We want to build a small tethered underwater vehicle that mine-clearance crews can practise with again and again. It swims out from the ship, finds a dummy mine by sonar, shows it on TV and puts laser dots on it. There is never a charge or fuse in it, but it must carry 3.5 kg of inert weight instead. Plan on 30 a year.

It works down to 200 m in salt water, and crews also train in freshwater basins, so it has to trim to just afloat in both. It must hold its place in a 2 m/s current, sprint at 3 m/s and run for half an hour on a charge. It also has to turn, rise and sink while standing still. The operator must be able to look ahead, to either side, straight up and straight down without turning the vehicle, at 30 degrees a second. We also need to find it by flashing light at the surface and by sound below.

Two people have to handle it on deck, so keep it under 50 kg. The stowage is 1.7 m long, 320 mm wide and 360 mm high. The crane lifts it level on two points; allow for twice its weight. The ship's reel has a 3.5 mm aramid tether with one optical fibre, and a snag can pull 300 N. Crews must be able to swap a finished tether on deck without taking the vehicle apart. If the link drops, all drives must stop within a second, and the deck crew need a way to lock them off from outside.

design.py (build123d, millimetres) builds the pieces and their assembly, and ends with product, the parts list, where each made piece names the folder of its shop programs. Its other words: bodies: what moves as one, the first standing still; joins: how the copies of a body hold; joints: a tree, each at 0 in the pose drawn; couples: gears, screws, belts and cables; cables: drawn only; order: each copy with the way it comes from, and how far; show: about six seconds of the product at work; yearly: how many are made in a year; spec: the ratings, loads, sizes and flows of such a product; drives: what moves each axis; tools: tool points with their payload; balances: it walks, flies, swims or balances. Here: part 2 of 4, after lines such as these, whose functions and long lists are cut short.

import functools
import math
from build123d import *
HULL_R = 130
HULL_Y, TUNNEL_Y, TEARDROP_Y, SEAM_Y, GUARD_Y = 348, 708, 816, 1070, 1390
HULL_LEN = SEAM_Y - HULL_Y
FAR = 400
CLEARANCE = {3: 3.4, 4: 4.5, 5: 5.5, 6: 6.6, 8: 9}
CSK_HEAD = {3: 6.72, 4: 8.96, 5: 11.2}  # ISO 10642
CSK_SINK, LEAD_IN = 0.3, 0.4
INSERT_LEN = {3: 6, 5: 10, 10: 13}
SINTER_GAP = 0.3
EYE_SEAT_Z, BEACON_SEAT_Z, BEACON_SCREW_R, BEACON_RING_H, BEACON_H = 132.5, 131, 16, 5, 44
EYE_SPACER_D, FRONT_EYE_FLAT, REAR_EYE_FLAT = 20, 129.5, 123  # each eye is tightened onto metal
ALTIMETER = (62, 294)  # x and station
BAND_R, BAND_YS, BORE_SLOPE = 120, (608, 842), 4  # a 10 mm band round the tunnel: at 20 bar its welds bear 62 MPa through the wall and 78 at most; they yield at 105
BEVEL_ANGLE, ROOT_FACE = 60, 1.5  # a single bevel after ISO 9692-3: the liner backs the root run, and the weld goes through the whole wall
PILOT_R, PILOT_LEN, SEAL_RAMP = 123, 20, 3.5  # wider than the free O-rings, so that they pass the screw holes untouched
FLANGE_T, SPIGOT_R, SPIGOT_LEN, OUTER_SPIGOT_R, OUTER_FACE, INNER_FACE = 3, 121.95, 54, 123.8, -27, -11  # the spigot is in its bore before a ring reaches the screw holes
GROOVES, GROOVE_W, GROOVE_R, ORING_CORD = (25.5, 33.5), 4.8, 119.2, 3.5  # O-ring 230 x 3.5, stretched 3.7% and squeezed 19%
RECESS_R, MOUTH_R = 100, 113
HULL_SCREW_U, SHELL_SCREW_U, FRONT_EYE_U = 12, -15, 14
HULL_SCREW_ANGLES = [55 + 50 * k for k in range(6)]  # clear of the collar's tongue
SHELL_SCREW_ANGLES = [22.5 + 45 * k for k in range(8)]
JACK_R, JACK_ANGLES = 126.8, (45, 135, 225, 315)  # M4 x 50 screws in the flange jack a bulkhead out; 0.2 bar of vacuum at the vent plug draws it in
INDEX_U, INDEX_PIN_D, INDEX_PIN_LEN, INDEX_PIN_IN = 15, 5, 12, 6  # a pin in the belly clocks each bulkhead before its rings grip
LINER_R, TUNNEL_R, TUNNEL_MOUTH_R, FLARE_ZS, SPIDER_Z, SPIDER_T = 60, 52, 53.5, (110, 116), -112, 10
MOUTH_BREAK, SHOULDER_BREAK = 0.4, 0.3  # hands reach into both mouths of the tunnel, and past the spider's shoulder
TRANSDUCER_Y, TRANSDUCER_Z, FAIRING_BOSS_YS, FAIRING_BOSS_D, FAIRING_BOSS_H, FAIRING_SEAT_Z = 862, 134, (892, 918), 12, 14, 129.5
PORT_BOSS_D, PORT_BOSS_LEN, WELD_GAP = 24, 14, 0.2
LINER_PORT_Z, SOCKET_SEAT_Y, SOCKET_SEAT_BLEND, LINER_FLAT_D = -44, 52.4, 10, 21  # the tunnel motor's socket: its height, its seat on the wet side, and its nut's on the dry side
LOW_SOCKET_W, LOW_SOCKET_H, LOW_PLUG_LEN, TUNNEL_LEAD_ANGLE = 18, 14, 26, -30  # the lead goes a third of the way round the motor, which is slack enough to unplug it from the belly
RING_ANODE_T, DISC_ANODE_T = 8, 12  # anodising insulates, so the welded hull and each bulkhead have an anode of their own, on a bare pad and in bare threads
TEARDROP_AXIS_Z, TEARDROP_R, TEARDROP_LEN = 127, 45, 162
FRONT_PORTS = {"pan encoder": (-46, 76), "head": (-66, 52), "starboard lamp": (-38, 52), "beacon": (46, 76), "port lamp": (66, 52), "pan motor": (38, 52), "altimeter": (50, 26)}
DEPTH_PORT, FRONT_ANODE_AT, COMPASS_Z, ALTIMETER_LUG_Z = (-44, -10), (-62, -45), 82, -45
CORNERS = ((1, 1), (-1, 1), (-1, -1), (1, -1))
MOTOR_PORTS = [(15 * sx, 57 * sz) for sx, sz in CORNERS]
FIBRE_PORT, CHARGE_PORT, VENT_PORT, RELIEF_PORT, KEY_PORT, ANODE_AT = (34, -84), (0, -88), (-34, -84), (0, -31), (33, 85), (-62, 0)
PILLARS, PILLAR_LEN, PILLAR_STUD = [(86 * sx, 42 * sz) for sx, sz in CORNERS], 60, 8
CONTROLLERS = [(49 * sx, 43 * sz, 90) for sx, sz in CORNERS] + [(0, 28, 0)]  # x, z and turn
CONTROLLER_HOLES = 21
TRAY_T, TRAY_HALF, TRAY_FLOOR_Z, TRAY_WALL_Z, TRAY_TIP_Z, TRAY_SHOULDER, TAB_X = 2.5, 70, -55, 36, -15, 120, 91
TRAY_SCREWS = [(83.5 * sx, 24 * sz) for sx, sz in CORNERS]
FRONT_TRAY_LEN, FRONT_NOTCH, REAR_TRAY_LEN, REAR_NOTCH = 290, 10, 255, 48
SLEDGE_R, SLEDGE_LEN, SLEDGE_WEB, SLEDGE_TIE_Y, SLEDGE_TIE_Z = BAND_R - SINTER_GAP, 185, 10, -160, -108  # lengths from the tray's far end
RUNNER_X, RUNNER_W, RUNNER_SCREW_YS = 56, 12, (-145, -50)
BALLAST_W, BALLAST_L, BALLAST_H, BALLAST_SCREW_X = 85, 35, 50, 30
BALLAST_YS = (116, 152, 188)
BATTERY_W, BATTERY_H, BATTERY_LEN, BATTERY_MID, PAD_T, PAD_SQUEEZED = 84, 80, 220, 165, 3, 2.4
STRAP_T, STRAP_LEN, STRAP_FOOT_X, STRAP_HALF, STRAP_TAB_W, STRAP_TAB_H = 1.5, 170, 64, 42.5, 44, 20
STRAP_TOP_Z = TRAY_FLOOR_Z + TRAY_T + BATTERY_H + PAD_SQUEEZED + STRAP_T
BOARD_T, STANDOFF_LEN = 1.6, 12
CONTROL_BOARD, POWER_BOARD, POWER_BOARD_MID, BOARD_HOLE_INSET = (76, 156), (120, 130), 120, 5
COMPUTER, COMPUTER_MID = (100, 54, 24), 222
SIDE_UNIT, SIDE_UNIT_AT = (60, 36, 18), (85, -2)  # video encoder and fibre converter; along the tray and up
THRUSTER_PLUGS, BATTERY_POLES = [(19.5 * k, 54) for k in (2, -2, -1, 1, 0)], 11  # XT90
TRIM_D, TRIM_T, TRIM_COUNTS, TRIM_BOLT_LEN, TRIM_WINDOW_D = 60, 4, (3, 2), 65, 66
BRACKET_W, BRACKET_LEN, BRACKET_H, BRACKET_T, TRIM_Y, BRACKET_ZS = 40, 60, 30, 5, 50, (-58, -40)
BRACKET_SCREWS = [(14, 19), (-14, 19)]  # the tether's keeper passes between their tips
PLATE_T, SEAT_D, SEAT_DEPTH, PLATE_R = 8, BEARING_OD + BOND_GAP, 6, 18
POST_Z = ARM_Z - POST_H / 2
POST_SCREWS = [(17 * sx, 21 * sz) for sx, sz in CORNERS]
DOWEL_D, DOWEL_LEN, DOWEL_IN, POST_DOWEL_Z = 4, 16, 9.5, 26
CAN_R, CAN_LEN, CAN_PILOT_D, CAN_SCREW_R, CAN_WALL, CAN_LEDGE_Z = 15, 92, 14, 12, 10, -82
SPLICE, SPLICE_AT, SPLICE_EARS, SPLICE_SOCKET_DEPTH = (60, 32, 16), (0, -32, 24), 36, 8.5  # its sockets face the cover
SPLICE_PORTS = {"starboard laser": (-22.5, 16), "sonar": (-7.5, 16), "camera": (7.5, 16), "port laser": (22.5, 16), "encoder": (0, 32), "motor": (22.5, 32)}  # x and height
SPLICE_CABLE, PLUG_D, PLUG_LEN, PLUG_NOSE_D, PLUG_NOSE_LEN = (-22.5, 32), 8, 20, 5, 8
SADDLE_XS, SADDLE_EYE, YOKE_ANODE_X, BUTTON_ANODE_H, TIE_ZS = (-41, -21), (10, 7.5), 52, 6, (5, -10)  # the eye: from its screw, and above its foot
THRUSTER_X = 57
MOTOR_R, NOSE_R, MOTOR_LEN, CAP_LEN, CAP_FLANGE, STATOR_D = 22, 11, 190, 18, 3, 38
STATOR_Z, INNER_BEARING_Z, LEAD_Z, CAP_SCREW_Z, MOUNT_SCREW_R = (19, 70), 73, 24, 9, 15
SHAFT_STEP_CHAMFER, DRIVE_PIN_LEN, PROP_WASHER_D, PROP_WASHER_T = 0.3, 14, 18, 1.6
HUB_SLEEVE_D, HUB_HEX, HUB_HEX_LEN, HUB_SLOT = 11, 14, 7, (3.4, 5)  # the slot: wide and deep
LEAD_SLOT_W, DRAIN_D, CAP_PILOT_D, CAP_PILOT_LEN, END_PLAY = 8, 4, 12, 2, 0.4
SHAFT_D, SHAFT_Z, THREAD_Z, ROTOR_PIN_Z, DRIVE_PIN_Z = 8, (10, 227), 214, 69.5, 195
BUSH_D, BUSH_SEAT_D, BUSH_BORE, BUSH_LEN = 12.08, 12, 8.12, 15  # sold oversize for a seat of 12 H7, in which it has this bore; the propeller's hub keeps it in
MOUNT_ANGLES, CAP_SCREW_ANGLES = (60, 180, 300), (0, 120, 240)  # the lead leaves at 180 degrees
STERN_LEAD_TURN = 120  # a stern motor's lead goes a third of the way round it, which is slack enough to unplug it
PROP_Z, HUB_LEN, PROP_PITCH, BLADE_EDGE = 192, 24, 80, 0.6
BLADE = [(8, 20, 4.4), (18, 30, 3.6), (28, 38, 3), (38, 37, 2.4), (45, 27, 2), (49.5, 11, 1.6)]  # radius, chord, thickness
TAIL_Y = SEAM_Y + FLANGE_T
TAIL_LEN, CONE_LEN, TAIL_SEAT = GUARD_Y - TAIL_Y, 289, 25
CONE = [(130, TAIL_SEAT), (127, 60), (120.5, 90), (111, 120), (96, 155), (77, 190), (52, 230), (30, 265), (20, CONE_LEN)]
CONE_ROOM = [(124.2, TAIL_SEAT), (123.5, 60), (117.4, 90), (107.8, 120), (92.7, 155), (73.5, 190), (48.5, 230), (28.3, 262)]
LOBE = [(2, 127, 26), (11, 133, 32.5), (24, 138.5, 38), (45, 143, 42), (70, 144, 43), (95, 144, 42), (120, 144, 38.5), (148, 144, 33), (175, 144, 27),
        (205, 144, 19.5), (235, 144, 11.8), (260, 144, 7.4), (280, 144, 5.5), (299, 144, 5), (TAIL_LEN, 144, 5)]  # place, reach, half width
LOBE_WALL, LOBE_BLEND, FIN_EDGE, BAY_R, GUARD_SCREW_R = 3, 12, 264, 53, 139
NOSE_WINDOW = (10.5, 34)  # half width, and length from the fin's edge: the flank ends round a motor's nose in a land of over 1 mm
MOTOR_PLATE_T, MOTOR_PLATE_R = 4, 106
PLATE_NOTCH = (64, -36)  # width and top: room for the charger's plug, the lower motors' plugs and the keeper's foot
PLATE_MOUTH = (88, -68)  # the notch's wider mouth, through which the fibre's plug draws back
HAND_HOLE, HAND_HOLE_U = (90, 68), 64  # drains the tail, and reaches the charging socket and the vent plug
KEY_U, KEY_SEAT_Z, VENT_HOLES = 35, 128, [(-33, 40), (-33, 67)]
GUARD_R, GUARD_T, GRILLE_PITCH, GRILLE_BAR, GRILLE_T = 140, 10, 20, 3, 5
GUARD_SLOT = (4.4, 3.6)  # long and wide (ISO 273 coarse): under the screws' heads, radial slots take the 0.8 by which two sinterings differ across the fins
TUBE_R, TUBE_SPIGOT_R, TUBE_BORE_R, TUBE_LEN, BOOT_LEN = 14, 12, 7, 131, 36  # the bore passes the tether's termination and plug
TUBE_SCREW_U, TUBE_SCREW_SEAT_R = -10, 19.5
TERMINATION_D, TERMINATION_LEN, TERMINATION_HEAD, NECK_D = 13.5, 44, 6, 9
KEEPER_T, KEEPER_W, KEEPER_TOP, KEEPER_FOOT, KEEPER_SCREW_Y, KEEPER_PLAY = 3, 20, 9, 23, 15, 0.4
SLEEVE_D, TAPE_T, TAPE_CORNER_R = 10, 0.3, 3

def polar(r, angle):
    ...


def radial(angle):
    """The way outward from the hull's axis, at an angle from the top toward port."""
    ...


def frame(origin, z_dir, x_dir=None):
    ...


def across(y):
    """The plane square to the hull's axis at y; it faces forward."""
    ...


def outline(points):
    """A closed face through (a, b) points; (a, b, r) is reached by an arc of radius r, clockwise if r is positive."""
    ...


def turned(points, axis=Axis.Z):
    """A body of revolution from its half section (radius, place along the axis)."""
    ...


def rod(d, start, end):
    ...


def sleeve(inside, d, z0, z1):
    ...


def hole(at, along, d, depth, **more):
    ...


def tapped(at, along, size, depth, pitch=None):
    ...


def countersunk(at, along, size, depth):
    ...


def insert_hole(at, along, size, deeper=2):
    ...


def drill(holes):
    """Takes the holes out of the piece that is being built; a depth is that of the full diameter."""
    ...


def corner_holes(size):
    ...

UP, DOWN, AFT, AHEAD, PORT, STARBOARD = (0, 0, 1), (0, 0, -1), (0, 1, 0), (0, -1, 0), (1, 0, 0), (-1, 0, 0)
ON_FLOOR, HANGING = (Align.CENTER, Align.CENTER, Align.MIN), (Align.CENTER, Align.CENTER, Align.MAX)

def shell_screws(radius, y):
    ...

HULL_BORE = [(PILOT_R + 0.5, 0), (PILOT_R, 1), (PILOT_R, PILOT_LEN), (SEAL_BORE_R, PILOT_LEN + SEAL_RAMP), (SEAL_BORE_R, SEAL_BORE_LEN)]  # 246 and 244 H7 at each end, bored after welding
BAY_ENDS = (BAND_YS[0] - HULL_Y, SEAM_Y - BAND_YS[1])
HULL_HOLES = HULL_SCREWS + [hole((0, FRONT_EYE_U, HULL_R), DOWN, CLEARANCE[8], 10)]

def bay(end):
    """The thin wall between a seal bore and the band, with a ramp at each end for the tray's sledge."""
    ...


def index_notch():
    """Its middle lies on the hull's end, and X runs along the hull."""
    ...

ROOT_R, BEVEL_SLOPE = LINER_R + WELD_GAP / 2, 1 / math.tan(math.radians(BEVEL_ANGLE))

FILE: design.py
def bevel_point(angle, width):
    """On the upper tunnel mouth's bevel, width out from its root. The root follows the hull's bore, and the bevel is equally steep all round."""
    x, y = polar(ROOT_R, angle)
    z = math.sqrt(BAND_R ** 2 - x ** 2)
    skew = math.degrees(math.asin(x * y / (ROOT_R * z * BEVEL_SLOPE)))
    return Vector(x, y, z + ROOT_FACE) + Vector(*polar(width, angle + skew), width * BEVEL_SLOPE)


@functools.cache
def weld_groove():
    """All that lies over that bevel: a ring whose section is a triangle."""
    low, high = ([bevel_point(angle, width) for angle in range(0, 360, 10)] for width in (-1, 17))
    rings = [Edge.make_spline(points, periodic=True, parameters=list(range(len(points) + 1))) for points in (low, high, [p + Vector(0, 0, 14) for p in low])]
    return Solid(Shell([Face.make_surface_from_curves(rings[k - 1], rings[k]) for k in range(3)]))


TUNNEL_MOUTHS = [Rot(0, 0, 0), Rot(0, 180, 0)]


def make_tunnel_weld():
    """The filler metal in a mouth's bevel. It is dressed flush, tested with dye and painted with the hull."""
    with BuildPart() as weld:
        add(weld_groove())
        Cylinder(HULL_R, FAR, rotation=(90, 0, 0), mode=Mode.INTERSECT)
        Cylinder(LINER_R, FAR, mode=Mode.SUBTRACT)
    return weld.part


def make_hull():
    front, rear = (HULL_BORE + bay(end) for end in BAY_ENDS)
    with BuildPart() as hull:
        add(turned([*front[::-1], (HULL_R, 0), (HULL_R, HULL_LEN), *[(r, HULL_LEN - y) for r, y in rear]], Axis.Y))
        for y in (0, HULL_LEN):
            extrude(frame((0, y, 0), DOWN, AFT) * index_notch(), FAR, dir=DOWN, mode=Mode.SUBTRACT)
        add(rod(EYE_SPACER_D + 0.4, (0, FRONT_EYE_U, FRONT_EYE_FLAT), (0, FRONT_EYE_U, FAR)), mode=Mode.SUBTRACT)
        with Locations((0, TUNNEL_Y - HULL_Y, 0)):
            Cylinder(ROOT_R, FAR, mode=Mode.SUBTRACT)
            add([mouth * weld_groove() for mouth in TUNNEL_MOUTHS], mode=Mode.SUBTRACT)
        with Locations((0, TRANSDUCER_Y - HULL_Y, 0)):
            Cylinder((PORT_BOSS_D + WELD_GAP) / 2, FAR, align=ON_FLOOR, mode=Mode.SUBTRACT)
        with Locations(*[(0, y - HULL_Y, FAIRING_SEAT_Z) for y in FAIRING_BOSS_YS]):
            Cylinder((FAIRING_BOSS_D + WELD_GAP) / 2, FAR, align=ON_FLOOR, mode=Mode.SUBTRACT)
        drill(HULL_HOLES)
    return hull.part


LINER_PORT_Y, SOCKET_SEAT_TOP = LINER_R - 1, LINER_PORT_Z + LOW_SOCKET_W / 2 + 1
LINER_PORT = hole((0, LINER_PORT_Y, LINER_PORT_Z), AHEAD, 12.2, 10)
LINER_SEAT = [(TUNNEL_MOUTH_R, -HULL_R - 1), (TUNNEL_MOUTH_R, SPIDER_Z + SPIDER_T), (TUNNEL_R + SHOULDER_BREAK, SPIDER_Z + SPIDER_T), (TUNNEL_R, SPIDER_Z + SPIDER_T + SHOULDER_BREAK)]
LINER_FLARE = [(TUNNEL_MOUTH_R, HULL_R + 1), (TUNNEL_MOUTH_R, FLARE_ZS[1]), (TUNNEL_R, FLARE_ZS[0])]


def socket_seat():
    """The section of a flat in the tunnel's aft wall. The sea presses the socket and its O-ring onto it, and its flanks keep the socket from turning."""
    with BuildSketch() as seat:
        with Locations((0, SOCKET_SEAT_Y)):
            RectangleRounded(LOW_SOCKET_W + 2 * SOCKET_SEAT_BLEND, 3 * SOCKET_SEAT_BLEND, SOCKET_SEAT_BLEND, align=(Align.CENTER, Align.MAX))
    return seat.sketch


def make_tunnel_liner():
    """A shoulder in its bore sets the spider square and at its height."""
    with BuildPart() as liner:
        add(turned([(LINER_R, -HULL_R - 1), (LINER_R, HULL_R + 1), *LINER_FLARE, *LINER_SEAT[::-1]]))
        Cylinder(HULL_R, FAR, rotation=(90, 0, 0), mode=Mode.INTERSECT)
        chamfer([e for e in liner.edges(Select.LAST) if e.geom_type != GeomType.LINE and (e @ 0.5).cross(Vector(UP)).length < LINER_R - 1], MOUTH_BREAK)
        add(rod(LINER_FLAT_D, LINER_PORT["at"], (0, FAR, LINER_PORT_Z)), mode=Mode.SUBTRACT)
        extrude(Plane.XY.offset(SOCKET_SEAT_TOP) * socket_seat(), FAR, dir=DOWN, mode=Mode.SUBTRACT)
        drill([LINER_PORT])
    return liner.part


def make_eye_seat(flat):
    """Stands in the fairing between a lifting eye's shoulder and the metal under it."""
    with BuildPart() as spacer:
        Cylinder(EYE_SPACER_D / 2, EYE_SEAT_Z - flat, align=HANGING)
        Hole(CLEARANCE[8] / 2)
    return spacer.part


def make_front_eye_spacer():
    return make_eye_seat(FRONT_EYE_FLAT)


def make_rear_eye_spacer():
    return make_eye_seat(REAR_EYE_FLAT)


PORT_BOSS = [(PORT_BOSS_D / 2, -PORT_BOSS_LEN), (PORT_BOSS_D / 2, -0.5), (PORT_BOSS_D / 2 - 0.5, 0)]
PORT_BOSS_HOLE = tapped((0, 0, 0), DOWN, 10, PORT_BOSS_LEN + 2, 1)


def make_port_boss():
    """Gives the transponder its thread and its sealing face in the thin wall."""
    with BuildPart() as boss:
        add(turned([(0, -PORT_BOSS_LEN), *PORT_BOSS, (0, 0)]))
        drill([PORT_BOSS_HOLE])
    return boss.part


SPIDER_SCREWS = [countersunk((*polar(MOUNT_SCREW_R, a), -SPIDER_T), UP, 4, SPIDER_T + 1) for a in MOUNT_ANGLES]
RING_ANODE_THREADS = [tapped((*polar(MOUNT_SCREW_R, a + 60), -SPIDER_T), UP, 4, SPIDER_T + 2) for a in MOUNT_ANGLES]
SPIDER_HOLES = SPIDER_SCREWS + RING_ANODE_THREADS + [hole((0, 0, 0), DOWN, CAP_PILOT_D - 0.25, SPIDER_T + 1, ream=CAP_PILOT_D, countersink=CAP_PILOT_D + 0.8)]


def spider_outline():
    with BuildSketch() as plan:
        Circle(MOTOR_R)
        with PolarLocations(0, 3):
            Rectangle(FAR, 6, align=(Align.MIN, Align.CENTER))
        fillet([v for v in plan.vertices() if 1 < abs(v.Y) and math.hypot(v.X, v.Y) < MOTOR_R + 1], 6.5)
        Circle(TUNNEL_MOUTH_R - WELD_GAP / 2, mode=Mode.INTERSECT)
    return plan.sketch


def make_spider():
    """Carries the tunnel motor, and centres it by its pilot."""
    with BuildPart() as spider:
        extrude(spider_outline(), SPIDER_T, dir=DOWN)
        drill(SPIDER_HOLES)
    return spider.part


FAIRING_BOSS = [(FAIRING_BOSS_D / 2, 0), (FAIRING_BOSS_D / 2, FAIRING_BOSS_H - 0.5), (FAIRING_BOSS_D / 2 - 0.5, FAIRING_BOSS_H)]
FAIRING_BOSS_HOLE = tapped((0, 0, FAIRING_BOSS_H), DOWN, 4, 8.5)


def make_fairing_boss():
    with BuildPart() as boss:
        add(turned([(0, 0), *FAIRING_BOSS, (0, FAIRING_BOSS_H)]))
        drill([FAIRING_BOSS_HOLE])
    return boss.part


TEARDROP_SCREW_Z = FAIRING_SEAT_Z + FAIRING_BOSS_H + 3


def drop(wall):
    """The teardrop's body of revolution, less a wall."""
    r, end = TEARDROP_R - wall, TEARDROP_LEN - 2.5 * wall
    with BuildPart() as body:
        with BuildSketch():
            with BuildLine():
                RadiusArc((0, wall), (r, TEARDROP_R), -r)
                Spline((r, TEARDROP_R), (0.66 * r, 0.5 * (TEARDROP_R + end) + 4), (0, end), tangents=[(0, 1), (-0.58, 0.81)])
                Line((0, end), (0, wall))
            make_face()
        revolve(axis=Axis.Y)
    return Pos(0, 0, TEARDROP_AXIS_Z) * Rot(0, 90, 0) * body.part


def make_teardrop():
    """The flooded fairing of the transponder; the origin is on the hull's axis under its nose."""
    bosses = [y - TEARDROP_Y for y in FAIRING_BOSS_YS]
    with BuildPart() as teardrop:
        add(drop(0))
        add(drop(4), mode=Mode.SUBTRACT)
        with BuildPart():
            for y in bosses:
                add(rod(14, (0, y, FAIRING_SEAT_Z + FAIRING_BOSS_H), (0, y, FAR)))
            add(drop(1.5), mode=Mode.INTERSECT)
        Cylinder(HULL_R + 0.4, FAR, rotation=(90, 0, 0), mode=Mode.SUBTRACT)
        drill([hole((0, y, TEARDROP_SCREW_Z + 30), DOWN, CLEARANCE[4], 34, counterbore=(8, 30)) for y in bosses])
        drill([hole((0, TEARDROP_R, TEARDROP_AXIS_Z + TEARDROP_R), DOWN, 3, 5)])  # air vent
    return teardrop.part


# Bulkheads: Z points into the hull from the face that the hull's end meets, and Y up.
BULKHEAD_OUTSIDE = [(OUTER_SPIGOT_R - 1, OUTER_FACE), (OUTER_SPIGOT_R, OUTER_FACE + 1), (OUTER_SPIGOT_R, -FLANGE_T), (HULL_R, -FLANGE_T), (HULL_R, 0),
                    (PILOT_R - 0.05, 0), (PILOT_R - 0.05, PILOT_LEN - 1.5), (SPIGOT_R, PILOT_LEN - 0.5)]
BULKHEAD_GROOVES = [p for u in GROOVES for p in ((SPIGOT_R, u), (GROOVE_R, u), (GROOVE_R, u + GROOVE_W), (SPIGOT_R, u + GROOVE_W))]
BULKHEAD_NOSE = [(SPIGOT_R, SPIGOT_LEN - 2), (SPIGOT_R - 0.8, SPIGOT_LEN)]
BULKHEAD_RECESS = [(MOUTH_R, SPIGOT_LEN), (MOUTH_R, 24), (RECESS_R, 19), (RECESS_R, INNER_FACE), (0, INNER_FACE)]


def rim_holes(radius, u, angles, size, depth):
    return [tapped((*polar(radius, 90 + a), u), (*polar(-1, 90 + a), 0), size, depth) for a in angles]


def port(x, z, size=10, pitch=1):
    return tapped((x, z, OUTER_FACE), UP, size, 19, pitch)


def dry(x, z, size, depth):
    return tapped((x, z, INNER_FACE), DOWN, size, depth)


def wet(x, z, size, depth):
    return tapped((x, z, OUTER_FACE), UP, size, depth)


JACK_HOLES = [tapped((*polar(JACK_R, a), -FLANGE_T), UP, 4, FLANGE_T + 2) for a in JACK_ANGLES]
INDEX_HOLE = hole((0, -PILOT_R, INDEX_U), AFT, INDEX_PIN_D, INDEX_PIN_IN + 0.5)
BULKHEAD_HOLES = (rim_holes(PILOT_R, HULL_SCREW_U, HULL_SCREW_ANGLES, 5, 12) + rim_holes(OUTER_SPIGOT_R, SHELL_SCREW_U, SHELL_SCREW_ANGLES, 4, 12)
                  + [dry(x, z, 5, 9) for x, z in TRAY_SCREWS] + JACK_HOLES + [INDEX_HOLE])
FRONT_BULKHEAD_HOLES = (BULKHEAD_HOLES + rim_holes(PILOT_R, FRONT_EYE_U, [0], 8, 14.5) + [port(-x, z, 12 if name == "head" else 10) for name, (x, z) in FRONT_PORTS.items()]
                        + [port(-DEPTH_PORT[0], DEPTH_PORT[1], 13.16, 1.337)]  # G1/4
                        + [wet(x, POST_Z + z, 5, 9.5) for x, z in POST_SCREWS] + [wet(x, BRACKET_ZS[0] + z, 5, 9.5) for x, z in BRACKET_SCREWS] + [wet(-FRONT_ANODE_AT[0], FRONT_ANODE_AT[1], 5, 9.5)]
                        + [wet(-ALTIMETER[0] + s * 24, ALTIMETER_LUG_Z, 4, 8) for s in (1, -1)] + [dry(s * CONTROLLER_HOLES, COMPASS_Z, 3, 7) for s in (1, -1)]
                        + [hole((0, POST_Z + s * POST_DOWEL_Z, OUTER_FACE), UP, DOWEL_D - 0.2, 8.5, ream=DOWEL_D + 0.03) for s in (1, -1)])
CONTROLLER_SCREWS = [(x + dx, z + dz) for x, z, turn in CONTROLLERS for dx, dz in (polar(s * CONTROLLER_HOLES, turn) for s in (1, -1))]
REAR_BULKHEAD_HOLES = (BULKHEAD_HOLES + rim_holes(REAR_EYE_FLAT, SHELL_SCREW_U, [0], 8, 15) + [port(x, z, 12) for x, z in MOTOR_PORTS]
                       + [port(x, z) for x, z in (FIBRE_PORT, CHARGE_PORT, VENT_PORT, RELIEF_PORT, KEY_PORT)]
                       + [dry(x, z, 3, 7) for x, z in CONTROLLER_SCREWS] + [wet(x, z, 5, 9.5) for x, z in (ANODE_AT, *PILLARS)])


def make_bulkhead(holes):
    with BuildPart() as bulkhead:
        add(turned([(0, OUTER_FACE), *BULKHEAD_OUTSIDE, *BULKHEAD_GROOVES, *BULKHEAD_NOSE, *BULKHEAD_RECESS]))
        drill(holes)
    return bulkhead.part


def make_front_bulkhead():
    return make_bulkhead(FRONT_BULKHEAD_HOLES)


def make_rear_bulkhead():
    with BuildPart() as bulkhead:
        add(make_bulkhead(REAR_BULKHEAD_HOLES))
        add(rod(EYE_SPACER_D + 0.4, (0, REAR_EYE_FLAT, SHELL_SCREW_U), (0, FAR, SHELL_SCREW_U)), mode=Mode.SUBTRACT)
    return bulkhead.part


# ================================================================ trays: Y runs away from the bulkhead's dry face
FLOOR_TOP = TRAY_FLOOR_Z + TRAY_T


def floor_holes(points, d):
    return [hole((x, y, FLOOR_TOP), DOWN, d, TRAY_T) for x, y in points]


def sledge_screws(tray_len):
    return [(s * RUNNER_X, tray_len + y) for y in RUNNER_SCREW_YS for s in (1, -1)]


def side_unit_holes(side):
    return [hole((side * TRAY_HALF, SIDE_UNIT_AT[0] + s * 22, SIDE_UNIT_AT[1]), (-side, 0, 0), CLEARANCE[3], TRAY_T) for s in (1, -1)]


POWER_STANDOFFS = [(x, POWER_BOARD_MID + y) for x, y in corner_holes((POWER_BOARD[0] - 4, POWER_BOARD[1]))]
COMPUTER_SCREWS = [(s * 40, COMPUTER_MID) for s in (1, -1)]
TAB_HOLES = [hole((x, TRAY_T, z), AHEAD, CLEARANCE[5], TRAY_T) for x, z in TRAY_SCREWS]
BALLAST_SCREWS = floor_holes([(s * BALLAST_SCREW_X, y) for y in BALLAST_YS for s in (1, -1)], CLEARANCE[5])
REAR_SLEDGE_SCREWS = floor_holes(sledge_screws(REAR_TRAY_LEN), CLEARANCE[5])
FRONT_TRAY_HOLES = TAB_HOLES + floor_holes(sledge_screws(FRONT_TRAY_LEN), CLEARANCE[5]) + side_unit_holes(-1)
REAR_TRAY_HOLES = TAB_HOLES + BALLAST_SCREWS + REAR_SLEDGE_SCREWS + floor_holes(POWER_STANDOFFS, 4.2) + floor_holes(COMPUTER_SCREWS, CLEARANCE[3]) + side_unit_holes(1)


def strip(points, t):
    """The section of a bent strip along the middle line through points; the bends have an inside radius of t."""
    with BuildSketch() as section:
        with BuildLine():
            FilletPolyline(*points, radius=1.5 * t)
        trace(line_width=t)
    return section.sketch


def tray_wall(length, notch):
    return [(notch, TRAY_FLOOR_Z - 1), (length, TRAY_FLOOR_Z - 1), (length, TRAY_TIP_Z), (TRAY_SHOULDER, TRAY_WALL_Z), (2 * TRAY_T, TRAY_WALL_Z), (2 * TRAY_T, -TRAY_WALL_Z), (notch, -TRAY_WALL_Z)]


def make_tray(length, notch, holes):
    x, z = TRAY_HALF - TRAY_T / 2, TRAY_FLOOR_Z + TRAY_T / 2
    with BuildPart() as tray:
        extrude(Plane.XZ * strip([(-x, TRAY_WALL_Z + 1), (-x, z), (x, z), (x, TRAY_WALL_Z + 1)], TRAY_T), length + 1, dir=AFT)
        extrude(Plane.YZ * outline(tray_wall(length, notch)), FAR, both=True, mode=Mode.INTERSECT)
        for s in (1, -1):
            extrude(strip([(s * x, 2 * TRAY_T + 1), (s * x, TRAY_T / 2), (s * TAB_X, TRAY_T / 2)], TRAY_T), TRAY_WALL_Z, both=True)
        drill(holes)
    return tray.part


def make_front_tray():
    return make_tray(FRONT_TRAY_LEN, FRONT_NOTCH, FRONT_TRAY_HOLES)


def make_rear_tray():
    return make_tray(REAR_TRAY_LEN, REAR_NOTCH, REAR_TRAY_HOLES)


SLEDGE_INSERTS = [insert_hole((x, y, TRAY_FLOOR_Z), DOWN, 5) for x, y in sledge_screws(0)]


def make_sledge():
    """Two runners that keep a tray's metal off the seal bore, and a saddle on which its far end rests in the hull's band. The origin is on the hull's axis at that end."""
    with BuildPart() as sledge:
        with Locations(*[(s * RUNNER_X, -SLEDGE_LEN / 2, TRAY_FLOOR_Z) for s in (1, -1)]):
            Box(RUNNER_W, SLEDGE_LEN, SLEDGE_R, align=HANGING)
        with Locations((0, -SLEDGE_WEB / 2, TRAY_FLOOR_Z), (0, SLEDGE_TIE_Y + SLEDGE_WEB / 2, SLEDGE_TIE_Z)):  # the saddle, and a low tie that carries the leak probe
            Box(2 * RUNNER_X, SLEDGE_WEB, SLEDGE_R, align=HANGING)
        add(turned([(0, -SLEDGE_LEN), (SLEDGE_R - 2, -SLEDGE_LEN), (SLEDGE_R, 3 - SLEDGE_LEN), (SLEDGE_R, -3), (SLEDGE_R - 2, 0), (0, 0)], Axis.Y), mode=Mode.INTERSECT)
        drill(SLEDGE_INSERTS)
    return sledge.part


STRAP_FOOT_HOLES = [hole((x, y - BATTERY_MID, FLOOR_TOP + STRAP_T), DOWN, CLEARANCE[5], STRAP_T) for x, y in sledge_screws(FRONT_TRAY_LEN)]
STRAP_TOP_HOLES = [hole((x, y, STRAP_TOP_Z), DOWN, 4.2, STRAP_T) for x, y in corner_holes(CONTROL_BOARD)]


STRAP_END = BATTERY_LEN / 2 + 0.3


def make_battery_strap():
    """A hat over the battery, with a tab at each end of it."""
    x, y, foot, top, tip = STRAP_HALF + STRAP_T / 2, STRAP_END + STRAP_T / 2, FLOOR_TOP + STRAP_T / 2, STRAP_TOP_Z - STRAP_T / 2, STRAP_TOP_Z - STRAP_TAB_H
    with BuildPart() as strap:
        extrude(Plane.XZ * strip([(-STRAP_FOOT_X, foot), (-x, foot), (-x, top), (x, top), (x, foot), (STRAP_FOOT_X, foot)], STRAP_T), STRAP_LEN / 2, both=True)
        extrude(Plane.YZ * strip([(-y, tip), (-y, top), (y, top), (y, tip)], STRAP_T), STRAP_TAB_W / 2, both=True)
        drill(STRAP_FOOT_HOLES + STRAP_TOP_HOLES)
    return strap.part


BATTERY_PAD = (50, 150)


def make_battery_pad():
    with BuildPart() as pad:
        Box(*BATTERY_PAD, PAD_T, align=ON_FLOOR)
    return pad.part


BALLAST_HOLES = [tapped((s * BALLAST_SCREW_X, 0, 0), DOWN, 5, 11) for s in (1, -1)]


def make_ballast_bar():
    with BuildPart() as bar:
        Box(BALLAST_W, BALLAST_L, BALLAST_H, align=HANGING)
        drill(BALLAST_HOLES)
    return bar.part


BRACKET_HOLES = [hole((x, BRACKET_T, z), AHEAD, CLEARANCE[5], BRACKET_T + 1) for x, z in BRACKET_SCREWS]
TRIM_THREAD = tapped((0, TRIM_Y, BRACKET_T), DOWN, 6, BRACKET_T + 2)
KEEPER_THREAD = tapped((0, KEEPER_SCREW_Y - MOTOR_PLATE_T, 0), UP, 5, BRACKET_T + 2)  # used on the aft bracket


def make_trim_bracket():
    """A length of angle; the origin is on its heel."""
    with BuildPart() as bracket:
        Box(BRACKET_W, BRACKET_LEN, BRACKET_T, align=(Align.CENTER, Align.MIN, Align.MIN))
        Box(BRACKET_W, BRACKET_T, BRACKET_H, align=(Align.CENTER, Align.MIN, Align.MIN))
        drill(BRACKET_HOLES + [TRIM_THREAD, KEEPER_THREAD])
    return bracket.part

def trim_disc_outline():
    with BuildSketch() as plan:
        Circle(TRIM_D / 2)
        Circle(CLEARANCE[6] / 2, mode=Mode.SUBTRACT)
    return plan.sketch


def make_trim_disc():
    with BuildPart() as disc:
        extrude(trim_disc_outline(), TRIM_T)
    return disc.part


def make_board(size, holes, pegs=()):
    with BuildPart() as board:
        with BuildSketch():
            Rectangle(*size)
            with Locations(*holes):
                Circle(1.6, mode=Mode.SUBTRACT)
        extrude(amount=BOARD_T)
        drill(pegs)
    return board.part


POWER_BOARD_HOLES = [(x, y - POWER_BOARD_MID) for x, y in POWER_STANDOFFS]
OUTLET_PEGS = [hole((x + 4.8, y + 5.3, 0), UP, 1.8, BOARD_T) for x, y in THRUSTER_PLUGS]  # Molex Mega-Fit


def make_control_board():
    return make_board(CONTROL_BOARD, corner_holes(CONTROL_BOARD))


def make_power_board():
    return make_board(POWER_BOARD, POWER_BOARD_HOLES, OUTLET_PEGS)


# ================================================================ thruster: Z runs from the cap's face to the propeller
STATOR_BORE_R, MOTOR_SEAT_R, MOTOR_BEARING_W, MOTOR_BODY = STATOR_D / 2 + 0.025, SEAT_D / 2, 7, 80
HOUSING_OUTSIDE = [(MOTOR_R, CAP_FLANGE), (MOTOR_R, MOTOR_BODY), (NOSE_R, 98), (NOSE_R, MOTOR_LEN - 0.5), (NOSE_R - 0.5, MOTOR_LEN)]
HOUSING_BORE = [(STATOR_BORE_R + 0.4, CAP_FLANGE), (STATOR_BORE_R, CAP_FLANGE + 0.4), (STATOR_BORE_R, STATOR_Z[1]), (15, STATOR_Z[1]), (15, INNER_BEARING_Z), (MOTOR_SEAT_R + 0.4, INNER_BEARING_Z),
                (MOTOR_SEAT_R, INNER_BEARING_Z + 0.4), (MOTOR_SEAT_R, INNER_BEARING_Z + MOTOR_BEARING_W), (8, INNER_BEARING_Z + MOTOR_BEARING_W), (8, 82), (5, 82)]
HOUSING_BUSH = [(5, MOTOR_LEN - BUSH_LEN), (BUSH_SEAT_D / 2, MOTOR_LEN - BUSH_LEN), (BUSH_SEAT_D / 2, MOTOR_LEN - 0.4), (BUSH_SEAT_D / 2 + 0.4, MOTOR_LEN)]
HOUSING_SCREWS = [countersunk((*polar(MOTOR_R, a), CAP_SCREW_Z), (*polar(-1, a), 0), 3, 4) for a in CAP_SCREW_ANGLES]
LEAD_SLOT_DEPTH = 4.5


def lead_slot():
    """Open to the housing's end, so that the stator slides in with its lead."""
    with BuildSketch() as slot:
        with Locations((LEAD_Z / 2 - 1, 0)):
            SlotCenterToCenter(LEAD_Z + 2, LEAD_SLOT_W)
    return slot.sketch


def make_motor_housing():
    with BuildPart() as housing:
        add(turned(HOUSING_OUTSIDE + HOUSING_BUSH[::-1] + HOUSING_BORE[::-1]))
        extrude(frame((-MOTOR_R, 0, 0), STARBOARD, UP) * lead_slot(), LEAD_SLOT_DEPTH, dir=PORT, mode=Mode.SUBTRACT)
        drill(HOUSING_SCREWS)
    return housing.part


CAP_SPIGOT_R, CAP_SEAT_Z = STATOR_BORE_R - 0.015, CAP_LEN - MOTOR_BEARING_W
CAP_PILOT = [(CAP_PILOT_D / 2 - 0.42, -CAP_PILOT_LEN), (CAP_PILOT_D / 2 - 0.02, 0.4 - CAP_PILOT_LEN), (CAP_PILOT_D / 2 - 0.02, 0)]
CAP_OUTSIDE = [(MOTOR_R - 0.5, 0), (MOTOR_R, 0.5), (MOTOR_R, CAP_FLANGE), (CAP_SPIGOT_R, CAP_FLANGE), (CAP_SPIGOT_R, CAP_LEN - 0.5), (CAP_SPIGOT_R - 0.5, CAP_LEN)]
CAP_INSIDE = [(MOTOR_SEAT_R + 0.4, CAP_LEN), (MOTOR_SEAT_R, CAP_LEN - 0.4), (MOTOR_SEAT_R, CAP_SEAT_Z), (8, CAP_SEAT_Z), (8, CAP_SEAT_Z - 2), (0, CAP_SEAT_Z - 2)]
CAP_HOLES = ([tapped((*polar(MOUNT_SCREW_R, a), 0), UP, 4, 9.5) for a in MOUNT_ANGLES] + [hole((0, 0, -CAP_PILOT_LEN), UP, DRAIN_D, CAP_SEAT_Z + CAP_PILOT_LEN)]
             + [tapped((*polar(CAP_SPIGOT_R, a), CAP_SCREW_Z), (*polar(-1, a), 0), 3, 6.3) for a in CAP_SCREW_ANGLES])


def make_motor_cap():
    with BuildPart() as cap:
        add(turned([(0, -CAP_PILOT_LEN), *CAP_PILOT, *CAP_OUTSIDE, *CAP_INSIDE]))
        drill(CAP_HOLES)
    return cap.part


SHAFT_R = SHAFT_D / 2 - 0.01
SHAFT_END = [(SHAFT_R, THREAD_Z - SHAFT_STEP_CHAMFER), (SHAFT_R - SHAFT_STEP_CHAMFER, THREAD_Z), (2.3, THREAD_Z), (2.3, THREAD_Z + 2), (3, THREAD_Z + 2), (3, SHAFT_Z[1] - 0.7), (2.3, SHAFT_Z[1])]
SHAFT_HOLES = [hole((SHAFT_D / 2, 0, z), STARBOARD, 3, SHAFT_D + 1) for z in (ROTOR_PIN_Z, DRIVE_PIN_Z)]


def make_propeller_shaft():
    with BuildPart() as shaft:
        add(turned([(0, SHAFT_Z[0]), (SHAFT_R - 0.5, SHAFT_Z[0]), (SHAFT_R, SHAFT_Z[0] + 0.5), *SHAFT_END, (0, SHAFT_Z[1])]))
        drill(SHAFT_HOLES)
    return shaft.part


HUB_BORE_R, HUB_LIP_R, HUB_LIP_Z = SHAFT_D / 2 + 0.02, 3.05, THREAD_Z - PROP_Z
HUB_SLEEVE_OUTSIDE = [(HUB_SLEEVE_D / 2, HUB_HEX_LEN), (HUB_SLEEVE_D / 2, HUB_LEN - LEAD_IN), (HUB_SLEEVE_D / 2 - LEAD_IN, HUB_LEN)]
HUB_SLEEVE_BORE = [(HUB_LIP_R, HUB_LIP_Z), (HUB_BORE_R, HUB_LIP_Z), (HUB_BORE_R, LEAD_IN), (HUB_BORE_R + LEAD_IN, 0)]


def make_hub_sleeve():
    """Bonded into a propeller. The nut, at 2.5 N m or 2.1 kN, clamps its lip on the shaft's step with 155 MPa, and none of that passes through the nylon.
    The drive pin turns it by the slot's flanks, clear of the floor."""
    with BuildPart() as hub_sleeve:
        add([hexagon(HUB_HEX, 0, HUB_HEX_LEN), turned([(0, HUB_HEX_LEN), *HUB_SLEEVE_OUTSIDE, (0, HUB_LEN)])])
        add(turned([(0, HUB_LEN), (HUB_LIP_R, HUB_LEN), *HUB_SLEEVE_BORE, (0, 0)]), mode=Mode.SUBTRACT)
        Box(FAR, *HUB_SLOT, align=ON_FLOOR, mode=Mode.SUBTRACT)
    return hub_sleeve.part


def blade_section(chord, thickness):
    """A lens with round edges."""
    half, rise = chord / 2 - BLADE_EDGE, thickness / 2 - BLADE_EDGE
    face_r, edge_r = (half ** 2 + rise ** 2) / (2 * rise), BLADE_EDGE + 0.001
    return outline([(-half, BLADE_EDGE), (half, BLADE_EDGE, face_r), (half, -BLADE_EDGE, edge_r), (-half, -BLADE_EDGE, face_r), (-half, BLADE_EDGE, edge_r)])


@functools.cache
def make_left_propeller():
    """Four blades of constant pitch and even section, so that they push alike both ways."""
    with BuildPart() as blade:
        for r, chord, thickness in BLADE:
            with BuildSketch(Plane.YZ.offset(r)):
                with Locations((0, HUB_LEN / 2)):
                    add(blade_section(chord, thickness), rotation=-math.degrees(math.atan2(PROP_PITCH, 2 * math.pi * r)))
        loft()
    with BuildPart() as propeller:
        add(turned([(0, 0), (NOSE_R, 0), (NOSE_R, HUB_LEN - 2), (NOSE_R - 2, HUB_LEN), (0, HUB_LEN)]))
        with PolarLocations(0, 4):
            add(blade.part)
        drill([hole((0, 0, 0), UP, HUB_SLEEVE_D + SINTER_GAP, HUB_LEN)])
        add(hexagon(HUB_HEX + SINTER_GAP, 0, HUB_HEX_LEN), mode=Mode.SUBTRACT)
    return propeller.part


def make_right_propeller():
    with BuildPart() as propeller:
        add(make_left_propeller())
        mirror(about=Plane.XZ, mode=Mode.REPLACE)
    return propeller.part


# ================================================================ tail
def cone_section(rows, lift=0):
    """The half section under a smooth line through rows."""
    first, last = rows[0], rows[-1]
    line = Edge.make_spline([Vector(r + lift, y) for r, y in rows])
    corners = [(last[0] + lift, last[1]), (0, last[1]), (0, 0), (first[0] + lift, 0), (first[0] + lift, first[1])]
    return Face(Wire([line, *(Edge.make_line(a, b) for a, b in zip(corners, corners[1:]))]))


@functools.cache
def cone(rows, lift=0):
    return Solid.revolve(cone_section(rows, lift), 360, Axis.Y)


def lobe(rows, wall=0):
    """One lobe along +X: a round-edged slab that thins into a fin."""
    with BuildPart() as body:
        for y, reach, half in rows:
            half, root = half - wall, half + 3 - wall / 2
            with BuildSketch(across(y)):
                add(outline([(root, -half), (reach - wall - half, -half), (reach - wall - half, half, -half - 1e-9), (root, half)]))
        loft()
    return body.part


TAIL_SCREWS = shell_screws(HULL_R, -SHELL_SCREW_U - FLANGE_T)
GUARD_INSERTS = [insert_hole(radial(45 + 90 * k) * GUARD_SCREW_R + Vector(0, TAIL_LEN, 0), AHEAD, 3, 3) for k in range(4)]
KEY_INSERT = insert_hole((KEY_PORT[0], KEY_U, KEY_SEAT_Z), DOWN, 10, 12)
TUBE_SCREW = hole((0, CONE_LEN + TUBE_SCREW_U, -TUBE_SCREW_SEAT_R - 8), UP, CLEARANCE[4], 17, counterbore=(8, 8))
THRUSTER_R = THRUSTER_X * math.sqrt(2)
MOTOR_PLATE_Y = SEAM_Y - OUTER_FACE + PILLAR_LEN + MOTOR_PLATE_T


LOBE_TURNS = [Rot(0, 45 + 90 * k, 0) for k in range(4)]


@functools.cache
def tail_skin():
    """The cone with its four lobes, blended in."""
    with BuildPart() as fin:
        add(lobe(LOBE))
        with BuildSketch():  # the propeller's bay
            add(outline([(0, FIN_EDGE), (THRUSTER_R + 22, FIN_EDGE), (THRUSTER_R + BAY_R, FIN_EDGE + 32, -36), (THRUSTER_R + BAY_R, FAR), (0, FAR)]))
        extrude(amount=20, both=True, mode=Mode.SUBTRACT)
    with BuildPart() as skin:
        add(cone(tuple(CONE)))
        add([turn * fin.part for turn in LOBE_TURNS])
        fillet([e for e in skin.edges(Select.NEW) if e.center().Y < FIN_EDGE - 1], LOBE_BLEND)
    return skin.part


def make_tail():
    """The flooded fairing over the stern motors; the origin is on the axis at its front face."""
    room, eye, trim = lobe(LOBE[2:11], LOBE_WALL), -SHELL_SCREW_U - FLANGE_T, MOTOR_PLATE_Y + TRIM_Y - TAIL_Y
    with BuildPart() as window:
        with BuildSketch():
            with Locations((THRUSTER_R, FIN_EDGE)):
                Ellipse(*NOSE_WINDOW)
        extrude(amount=NOSE_R + LOBE_WALL, both=True)
    with BuildPart() as tail:
        add(tail_skin())
        add(cone(tuple(CONE_ROOM)), mode=Mode.SUBTRACT)
        add([turn * room for turn in LOBE_TURNS], mode=Mode.SUBTRACT)
        add(rod(18, (KEY_PORT[0], KEY_U, KEY_SEAT_Z - 14), KEY_INSERT["at"]))
        add(rod(2 * (TUBE_SPIGOT_R + SINTER_GAP), (0, 250, 0), (0, FAR, 0)), mode=Mode.SUBTRACT)
        for sx, sz in CORNERS:  # the motors' noses come out through the fins' flanks
            add(rod(2 * NOSE_R + 1.5, (sx * THRUSTER_X, 190, sz * THRUSTER_X), (sx * THRUSTER_X, FAR, sz * THRUSTER_X)), mode=Mode.SUBTRACT)
        add([turn * window.part for turn in LOBE_TURNS], mode=Mode.SUBTRACT)
        drill(TAIL_SCREWS + GUARD_INSERTS + [KEY_INSERT, TUBE_SCREW, hole((0, eye, EYE_SEAT_Z), DOWN, EYE_SPACER_D + 2 * SINTER_GAP, 11)])
        drill([hole((x, y, HULL_R), DOWN, 5, 20) for x, y in VENT_HOLES])
        with BuildSketch():
            with Locations((0, HAND_HOLE_U)):
                RectangleRounded(*HAND_HOLE, 15)
            SlotCenterPoint((0, (HAND_HOLE_U + trim) / 2), (0, trim), TRIM_WINDOW_D)
        extrude(amount=-FAR, mode=Mode.SUBTRACT)
    return tail.part


def motor_turn(sx, sz):
    """Each stern motor's lead leaves outboard, toward the motor above or below it."""
    return (0 if sx > 0 else 180) + sx * sz * STERN_LEAD_TURN


PLATE_MOTOR_SCREWS = [(sx * THRUSTER_X + dx, sz * THRUSTER_X + dz) for sx, sz in CORNERS for dx, dz in (polar(MOUNT_SCREW_R, motor_turn(sx, sz) + a) for a in MOUNT_ANGLES)]
PLATE_THREADS = [tapped((x, BRACKET_ZS[1] + z, 0), UP, 5, MOTOR_PLATE_T + 2) for x, z in BRACKET_SCREWS]


def motor_plate_outline():
    with BuildSketch() as plan:
        Circle(MOTOR_PLATE_R)
        with Locations(*PLATE_MOTOR_SCREWS):
            Circle(CLEARANCE[4] / 2, mode=Mode.SUBTRACT)
        with Locations(*[(sx * THRUSTER_X, sz * THRUSTER_X) for sx, sz in CORNERS]):
            Circle(CAP_PILOT_D / 2 + 0.15, mode=Mode.SUBTRACT)
        with Locations(*PILLARS):
            Circle(CLEARANCE[5] / 2, mode=Mode.SUBTRACT)
        with Locations((0, MOTOR_PORTS[0][1])):  # the upper motors' plugs
            SlotCenterToCenter(2 * MOTOR_PORTS[0][0], 22, mode=Mode.SUBTRACT)
        for width, top in (PLATE_NOTCH, PLATE_MOUTH):
            with Locations((0, top)):
                RectangleRounded(width, MOTOR_PLATE_R, 10, align=(Align.CENTER, Align.MAX), mode=Mode.SUBTRACT)
        with Locations((74, 0), (-74, 0)):
            SlotCenterToCenter(30, 26, rotation=90, mode=Mode.SUBTRACT)
        Circle(TUBE_BORE_R, mode=Mode.SUBTRACT)  # passes the tether's plug and termination
    return plan.sketch


def make_motor_plate():
    """Stands on four pillars of the rear bulkhead, and carries the stern motors and takes the tether's pull."""
    with BuildPart() as plate:
        extrude(motor_plate_outline(), MOTOR_PLATE_T)
        drill(PLATE_THREADS)
    return plate.part


KEEPER_SCREW = hole((0, KEEPER_SCREW_Y, BRACKET_ZS[1] - KEEPER_T), UP, CLEARANCE[5], KEEPER_T)


def keeper_fork():
    """The slot for the termination's neck, with a flared mouth toward +Y."""
    r = (NECK_D + KEEPER_PLAY) / 2
    return outline([(-r, 0), (r, 0, -r), (r, KEEPER_TOP - 2), (r + 1, KEEPER_TOP), (-r - 1, KEEPER_TOP), (-r, KEEPER_TOP - 2)])


def make_tether_keeper():
    """A fork that goes up through the hand hole onto the termination's neck, and lays the tether's pull on the motor plate's forward face, y = 0.
    One screw from below holds its foot under the trim bracket, so a finished tether is changed with the stern left whole.."""
    y, z = -KEEPER_T / 2, BRACKET_ZS[1] - KEEPER_T / 2
    with BuildPart() as keeper:
        extrude(Plane.YZ * strip([(y, KEEPER_TOP), (y, z), (KEEPER_FOOT, z)], KEEPER_T), KEEPER_W / 2, both=True)
        extrude(Plane.XZ * keeper_fork(), KEEPER_T, both=True, mode=Mode.SUBTRACT)
        drill([KEEPER_SCREW])
    return keeper.part


GUARD_SCREWS = [hole((*polar(GUARD_SCREW_R, 45 + 90 * k), GUARD_T), DOWN, GUARD_SLOT[1], GUARD_T) for k in range(4)]


def make_guard():
    """The grille lies at the ring's aft face, 7 mm behind the shafts' ends."""
    with BuildSketch() as field:
        Circle(GUARD_R - 6.5)
        Circle(TUBE_R + 6, mode=Mode.SUBTRACT)
    mesh = Face.make_rect(GRILLE_PITCH - GRILLE_BAR, GRILLE_PITCH - GRILLE_BAR)
    windows = [w for place in GridLocations(GRILLE_PITCH, GRILLE_PITCH, 14, 14).locations if (w := (place * mesh) & field.sketch) and w.area > 30]
    with BuildPart() as guard:
        add(turned([(TUBE_R + SINTER_GAP, 0), (TUBE_R + 5.5, 0), (TUBE_R + 5.5, GUARD_T - GRILLE_T), (GUARD_R - 6, GUARD_T - GRILLE_T), (GUARD_R - 6, 0),
                    (GUARD_R - 2, 0), (GUARD_R, 2, -2), (GUARD_R, GUARD_T - 2), (GUARD_R - 2, GUARD_T, -2), (TUBE_R + SINTER_GAP, GUARD_T)]))
        with PolarLocations(GUARD_SCREW_R, 4, 45):
            Cylinder(5.3, GUARD_T, align=ON_FLOOR)
        with BuildSketch():
            with PolarLocations(GUARD_SCREW_R, 4, 45):
                SlotOverall(*GUARD_SLOT)
        extrude(amount=GUARD_T, mode=Mode.SUBTRACT)
        add([Pos(0, 0, 1) * Solid.extrude(w.face(), (0, 0, GUARD_T)) for w in windows], mode=Mode.SUBTRACT, clean=False)
    return guard.part


TUBE_WAIST, BOOT_SPIGOT_R, BOOT_SPIGOT_LEN, TUBE_SPIGOT_LEN = TAIL_LEN - CONE_LEN, 9.5, 14, 22
TUBE_FRONT = [(TUBE_SPIGOT_R - 1, -TUBE_SPIGOT_LEN), (TUBE_SPIGOT_R, 1 - TUBE_SPIGOT_LEN), (TUBE_SPIGOT_R, 0), (16, 0)]
TUBE_BACK = [(16, TUBE_WAIST), (TUBE_R, TUBE_WAIST), (TUBE_R, TUBE_LEN), (BOOT_SPIGOT_R, TUBE_LEN), (BOOT_SPIGOT_R, TUBE_LEN + 8), (BOOT_SPIGOT_R + 0.5, TUBE_LEN + 8),
             (BOOT_SPIGOT_R + 0.5, TUBE_LEN + 10), (BOOT_SPIGOT_R - 0.5, TUBE_LEN + BOOT_SPIGOT_LEN)]
TUBE_BELL = [(TUBE_BORE_R, 3 - TUBE_SPIGOT_LEN), (TUBE_BORE_R + 3, -TUBE_SPIGOT_LEN, 3)]
TUBE_THREAD = tapped((0, TUBE_SPIGOT_R, TUBE_SCREW_U), AHEAD, 4, 7)


def make_tether_tube():
    """Screwed into the cone from below, and steadied by the guard; the origin is at the cone's end."""
    with BuildPart() as tube:
        add(turned(TUBE_FRONT + TUBE_BACK + [(TUBE_BORE_R, TUBE_LEN + BOOT_SPIGOT_LEN)] + TUBE_BELL))
        drill([TUBE_THREAD])
    return tube.part


BOOT_OUTSIDE = [(15, 0), (14.5, 10), (8.5, 26), (7, BOOT_LEN)]
BOOT_INSIDE = [(SLEEVE_D / 2 - 0.1, BOOT_LEN), (SLEEVE_D / 2 + 0.3, BOOT_SPIGOT_LEN + 4), (BOOT_SPIGOT_R - 0.5, BOOT_SPIGOT_LEN + 0.3), (BOOT_SPIGOT_R - 0.2, 0)]  # it is stretched over the tube's bead, and eases the bend of the tether's sleeve


def make_boot():
    return turned(BOOT_OUTSIDE + BOOT_INSIDE)


KEY_LEN, MAGNET_D, MAGNET_H, MAGNET_SEAT_D = 36, 5, 5, 5.1
COIN_SLOT = 3  # wide and deep
KEY_OUTSIDE = [(4, -KEY_LEN), (4, -14), (5, -13), (5, -3), (4, -3), (4, 0), (8.5, 0), (8.5, 4), (7.5, 5)]  # M10


def make_key():
    """Its magnet closes the reed switch under it; the rubber washer on its neck keeps it from working loose."""
    top = KEY_OUTSIDE[-1][1]
    with BuildPart() as key:
        add(turned([(0, MAGNET_H - KEY_LEN), (MAGNET_SEAT_D / 2, MAGNET_H - KEY_LEN), (MAGNET_SEAT_D / 2, -KEY_LEN), *KEY_OUTSIDE, (0, top)]))
        with Locations((0, 0, top)):
            Box(FAR, COIN_SLOT, COIN_SLOT, align=HANGING, mode=Mode.SUBTRACT)
    return key.part


# ================================================================ bought parts
def shank(size, start, length):
    return [(size / 2, -start), (size / 2, 0.12 * size - length), (0.38 * size, -length), (0, -length)]


def make_screw(head, size, length, key, key_depth):
    top = head[0][1]
    with BuildPart() as screw:
        add(turned([(0, top), *head, *shank(size, -head[-1][1], length)[head[-1][0] == size / 2:]]))
        with BuildSketch(Plane.XY.offset(top)):
            RegularPolygon(key / 2, 6, major_radius=False)
        extrude(amount=-key_depth, mode=Mode.SUBTRACT)
    return screw.part


@functools.cache
def cap_screw(size, length):
    r = {3: 2.75, 4: 3.5, 5: 4.25}[size]
    return make_screw([(0.9 * r, size), (r, 0.9 * size), (r, 0)], size, length, {3: 2.5, 4: 3, 5: 4}[size], 0.55 * size)


@functools.cache
def button_screw(size, length):
    r, high = 0.95 * size, 0.55 * size
    return make_screw([(0.4 * size, high), (r, 0.15 * high, 1.1 * size), (r, 0)], size, length, {3: 2, 4: 2.5, 5: 3}[size], 0.35 * size)


@functools.cache
def flat_screw(size, length):
    r = CSK_HEAD[size] / 2
    return make_screw([(r, 0), (size / 2, size / 2 - r)], size, length, {3: 2, 4: 2.5, 5: 3}[size], 0.44 * size)


@functools.cache
def set_screw(size, length):
    return make_screw([(size / 2, 0)], size, length, size / 2, 0.39 * length)


@functools.cache
def insert(size):
    return sleeve(size, size + 1, -INSERT_LEN[size], 0)


@functools.cache
def dowel(d, length, chamfer=None):
    c = chamfer or d / 10
    return turned([(0, 0), (d / 2 - c, 0), (d / 2, c), (d / 2, length - c), (d / 2 - c, length), (0, length)])


def hexagon(flats, z0, z1):
    with BuildPart() as prism:
        with BuildSketch(Plane.XY.offset(z0)):
            RegularPolygon(flats / 2, 6, major_radius=False)
        extrude(amount=z1 - z0)
    return prism.part


def make_lock_nut():
    with BuildPart() as nut:
        add([hexagon(10, 0, 5.2), turned([(0, 5.2), (4.7, 5.2), (4, 7), (0, 7)])])
        Cylinder(3, FAR, mode=Mode.SUBTRACT)
    return nut.part


FITTING_THREAD, CAN_FITTING_LEN = 16, 8


def make_fitting(size, flats, body_d, high, bore=0, thread=FITTING_THREAD):
    """A through-wall fitting with its own face O-ring; it seats on z = 0."""
    with BuildPart() as fitting:
        add([rod(size, (0, 0, -thread), (0, 0, 0)), hexagon(flats, 0, 6), rod(body_d, (0, 0, 6), (0, 0, high))])
        if bore:
            Cylinder(bore / 2, FAR, mode=Mode.SUBTRACT)
    return fitting.part


def make_pillar():
    with BuildPart() as pillar:
        add([turned([(0, 0), *shank(5, 0, PILLAR_STUD)]), hexagon(8, 0, PILLAR_LEN)])
        drill([hole((0, 0, PILLAR_LEN), DOWN, 5, 12)])
    return pillar.part


EYE_SHANK = 22


def make_eye_bolt():
    """M8 with a long shank; the eye is that of DIN 580."""
    with BuildPart() as eye:
        add(turned([(0, 6), (7, 6), (10, 3), (10, 0), *shank(8, 0, EYE_SHANK)]))
        with Locations((0, 0, 18.5)):
            Torus(14, 4, rotation=(0, 90, 0))
    return eye.part


def make_o_ring(root_r, cord):
    """As it lies, stretched onto the root of its groove."""
    with BuildPart() as ring:
        Torus(root_r + cord / 2, cord / 2)
    return ring.part


def make_trim_bolt():
    with BuildPart() as bolt:
        add([turned([(0, 0), *shank(6, 0, TRIM_BOLT_LEN)]), hexagon(10, 0, 4)])
    return bolt.part


def make_tunnel_socket():
    """A low right-angle socket with its own face O-ring; it seats on z = 0, and its plug draws off along -Y."""
    with BuildPart() as socket:
        Box(LOW_SOCKET_W, LOW_SOCKET_W, LOW_SOCKET_H, align=ON_FLOOR)
        with Locations((0, -(LOW_SOCKET_W + LOW_PLUG_LEN) / 2, LOW_SOCKET_H / 2)):
            Box(LOW_SOCKET_W - 2, LOW_PLUG_LEN, LOW_SOCKET_H - 2)
        fillet(socket.edges().filter_by(Axis.Y).filter_by_position(Axis.Z, LOW_SOCKET_H / 2, LOW_SOCKET_H), 4)
        Cylinder(6, FITTING_THREAD, align=HANGING)
    return socket.part


def make_socket_nut():
    with BuildPart() as nut:
        add(hexagon(18, 0, 6))
        Hole(6)
    return nut.part


def make_termination():
    """The tether's aramid is potted into its body; its head bears on z = 0."""
    r = TERMINATION_D / 2
    with BuildPart() as termination:
        add(turned([(THIN_LEAD / 2, -TERMINATION_HEAD), (r - 2, -TERMINATION_HEAD), (r, 2 - TERMINATION_HEAD), (r, TERMINATION_LEN - 10), (SLEEVE_D / 2, TERMINATION_LEN), (THIN_LEAD / 2, TERMINATION_LEN)]))
        add(sleeve(NECK_D, 2 * TERMINATION_D, 0, KEEPER_T + KEEPER_PLAY), mode=Mode.SUBTRACT)
    return termination.part


def make_ring_anode():
    """Its bore leaves the motor's drain open."""
    with BuildPart() as anode:
        add(sleeve(CAP_PILOT_D, 2 * MOTOR_R, -RING_ANODE_T, 0))
        with PolarLocations(MOUNT_SCREW_R, 3):
            Hole(CLEARANCE[4] / 2)
    return anode.part


def make_cable_saddle():
    """Its screw is at the origin, and its eye runs along X."""
    along, high = SADDLE_EYE
    with BuildPart() as saddle:
        with Locations((along / 2 - 0.5, 0, 0)):
            Box(along + 7, 8, 2, align=ON_FLOOR)
        with Locations((along, 0, 0)):
            Box(6, 6, high, align=ON_FLOOR)
        add(rod(THICK_LEAD + 2.5, (along - 3, 0, high), (along + 3, 0, high)))
        add(rod(THICK_LEAD, (0, 0, high), (FAR, 0, high)), mode=Mode.SUBTRACT)
        Hole(CLEARANCE[3] / 2)
    return saddle.part


def make_cable_tie():
    """Round the pan motor's can and the head cable, which lies toward +X."""
    lead_r = THICK_LEAD / 2
    lead_x, turn = CAN_R + lead_r, math.degrees(math.acos((CAN_R - lead_r) / (CAN_R + lead_r)))
    with BuildPart() as tie:
        with BuildSketch():
            for more, mode in ((1, Mode.ADD), (0, Mode.SUBTRACT)):
                big, small = CAN_R + more, lead_r + more
                (x0, y0), (x1, y1) = polar(big, turn), polar(small, turn)
                add(outline([(x0, -y0), (lead_x + x1, -y1), (lead_x + x1, y1, -small), (x0, y0), (-big, 0, -big), (x0, -y0, -big)]), mode=mode)
        extrude(amount=1.8, both=True)
    return tie.part


def make_unit(size, holes=(), ears=0):
    """A cased unit standing on z = 0, with tapped holes in its base or with two ears."""
    with BuildPart() as unit:
        Box(*size, align=ON_FLOOR)
        fillet(unit.edges().filter_by(Axis.Z), 2)
        if ears:
            with BuildSketch():
                SlotCenterToCenter(2 * ears, 8)
            extrude(amount=3)
            drill([hole((s * ears, 0, 3), DOWN, CLEARANCE[3], 3) for s in (1, -1)])
        drill([hole((x, y, 0), UP, 3, 7) for x, y in holes])
    return unit.part


def make_splice_box():
    """Moulded onto the head cable; Y points down in the head."""
    with BuildPart() as box:
        add(make_unit(SPLICE, ears=SPLICE_EARS))
        with Locations(*[(x, SPLICE_AT[2] - z, SPLICE[2]) for x, z in SPLICE_PORTS.values()]):
            Hole(PLUG_NOSE_D / 2, SPLICE_SOCKET_DEPTH)
    return box.part


def make_instrument_plug():
    """Its rubber nose seals in the socket, and grips there."""
    nose, bore = PLUG_NOSE_D / 2 + 0.04, THIN_LEAD / 2
    return turned([(bore, -PLUG_NOSE_LEN), (nose - 0.5, -PLUG_NOSE_LEN), (nose, 0.5 - PLUG_NOSE_LEN), (nose, 0), (PLUG_D / 2, 0), (PLUG_D / 2, PLUG_LEN - 5), (bore + 0.5, PLUG_LEN), (bore, PLUG_LEN)])


def base_threads(holes):
    return [{"male": False, "d": 3, "pitch": 0.5, "from": [x, y, 0], "to": [x, y, 7]} for x, y in holes]


def instrument_holes(d):
    return [(s * (d / 2 - 6), 0) for s in (1, -1)]
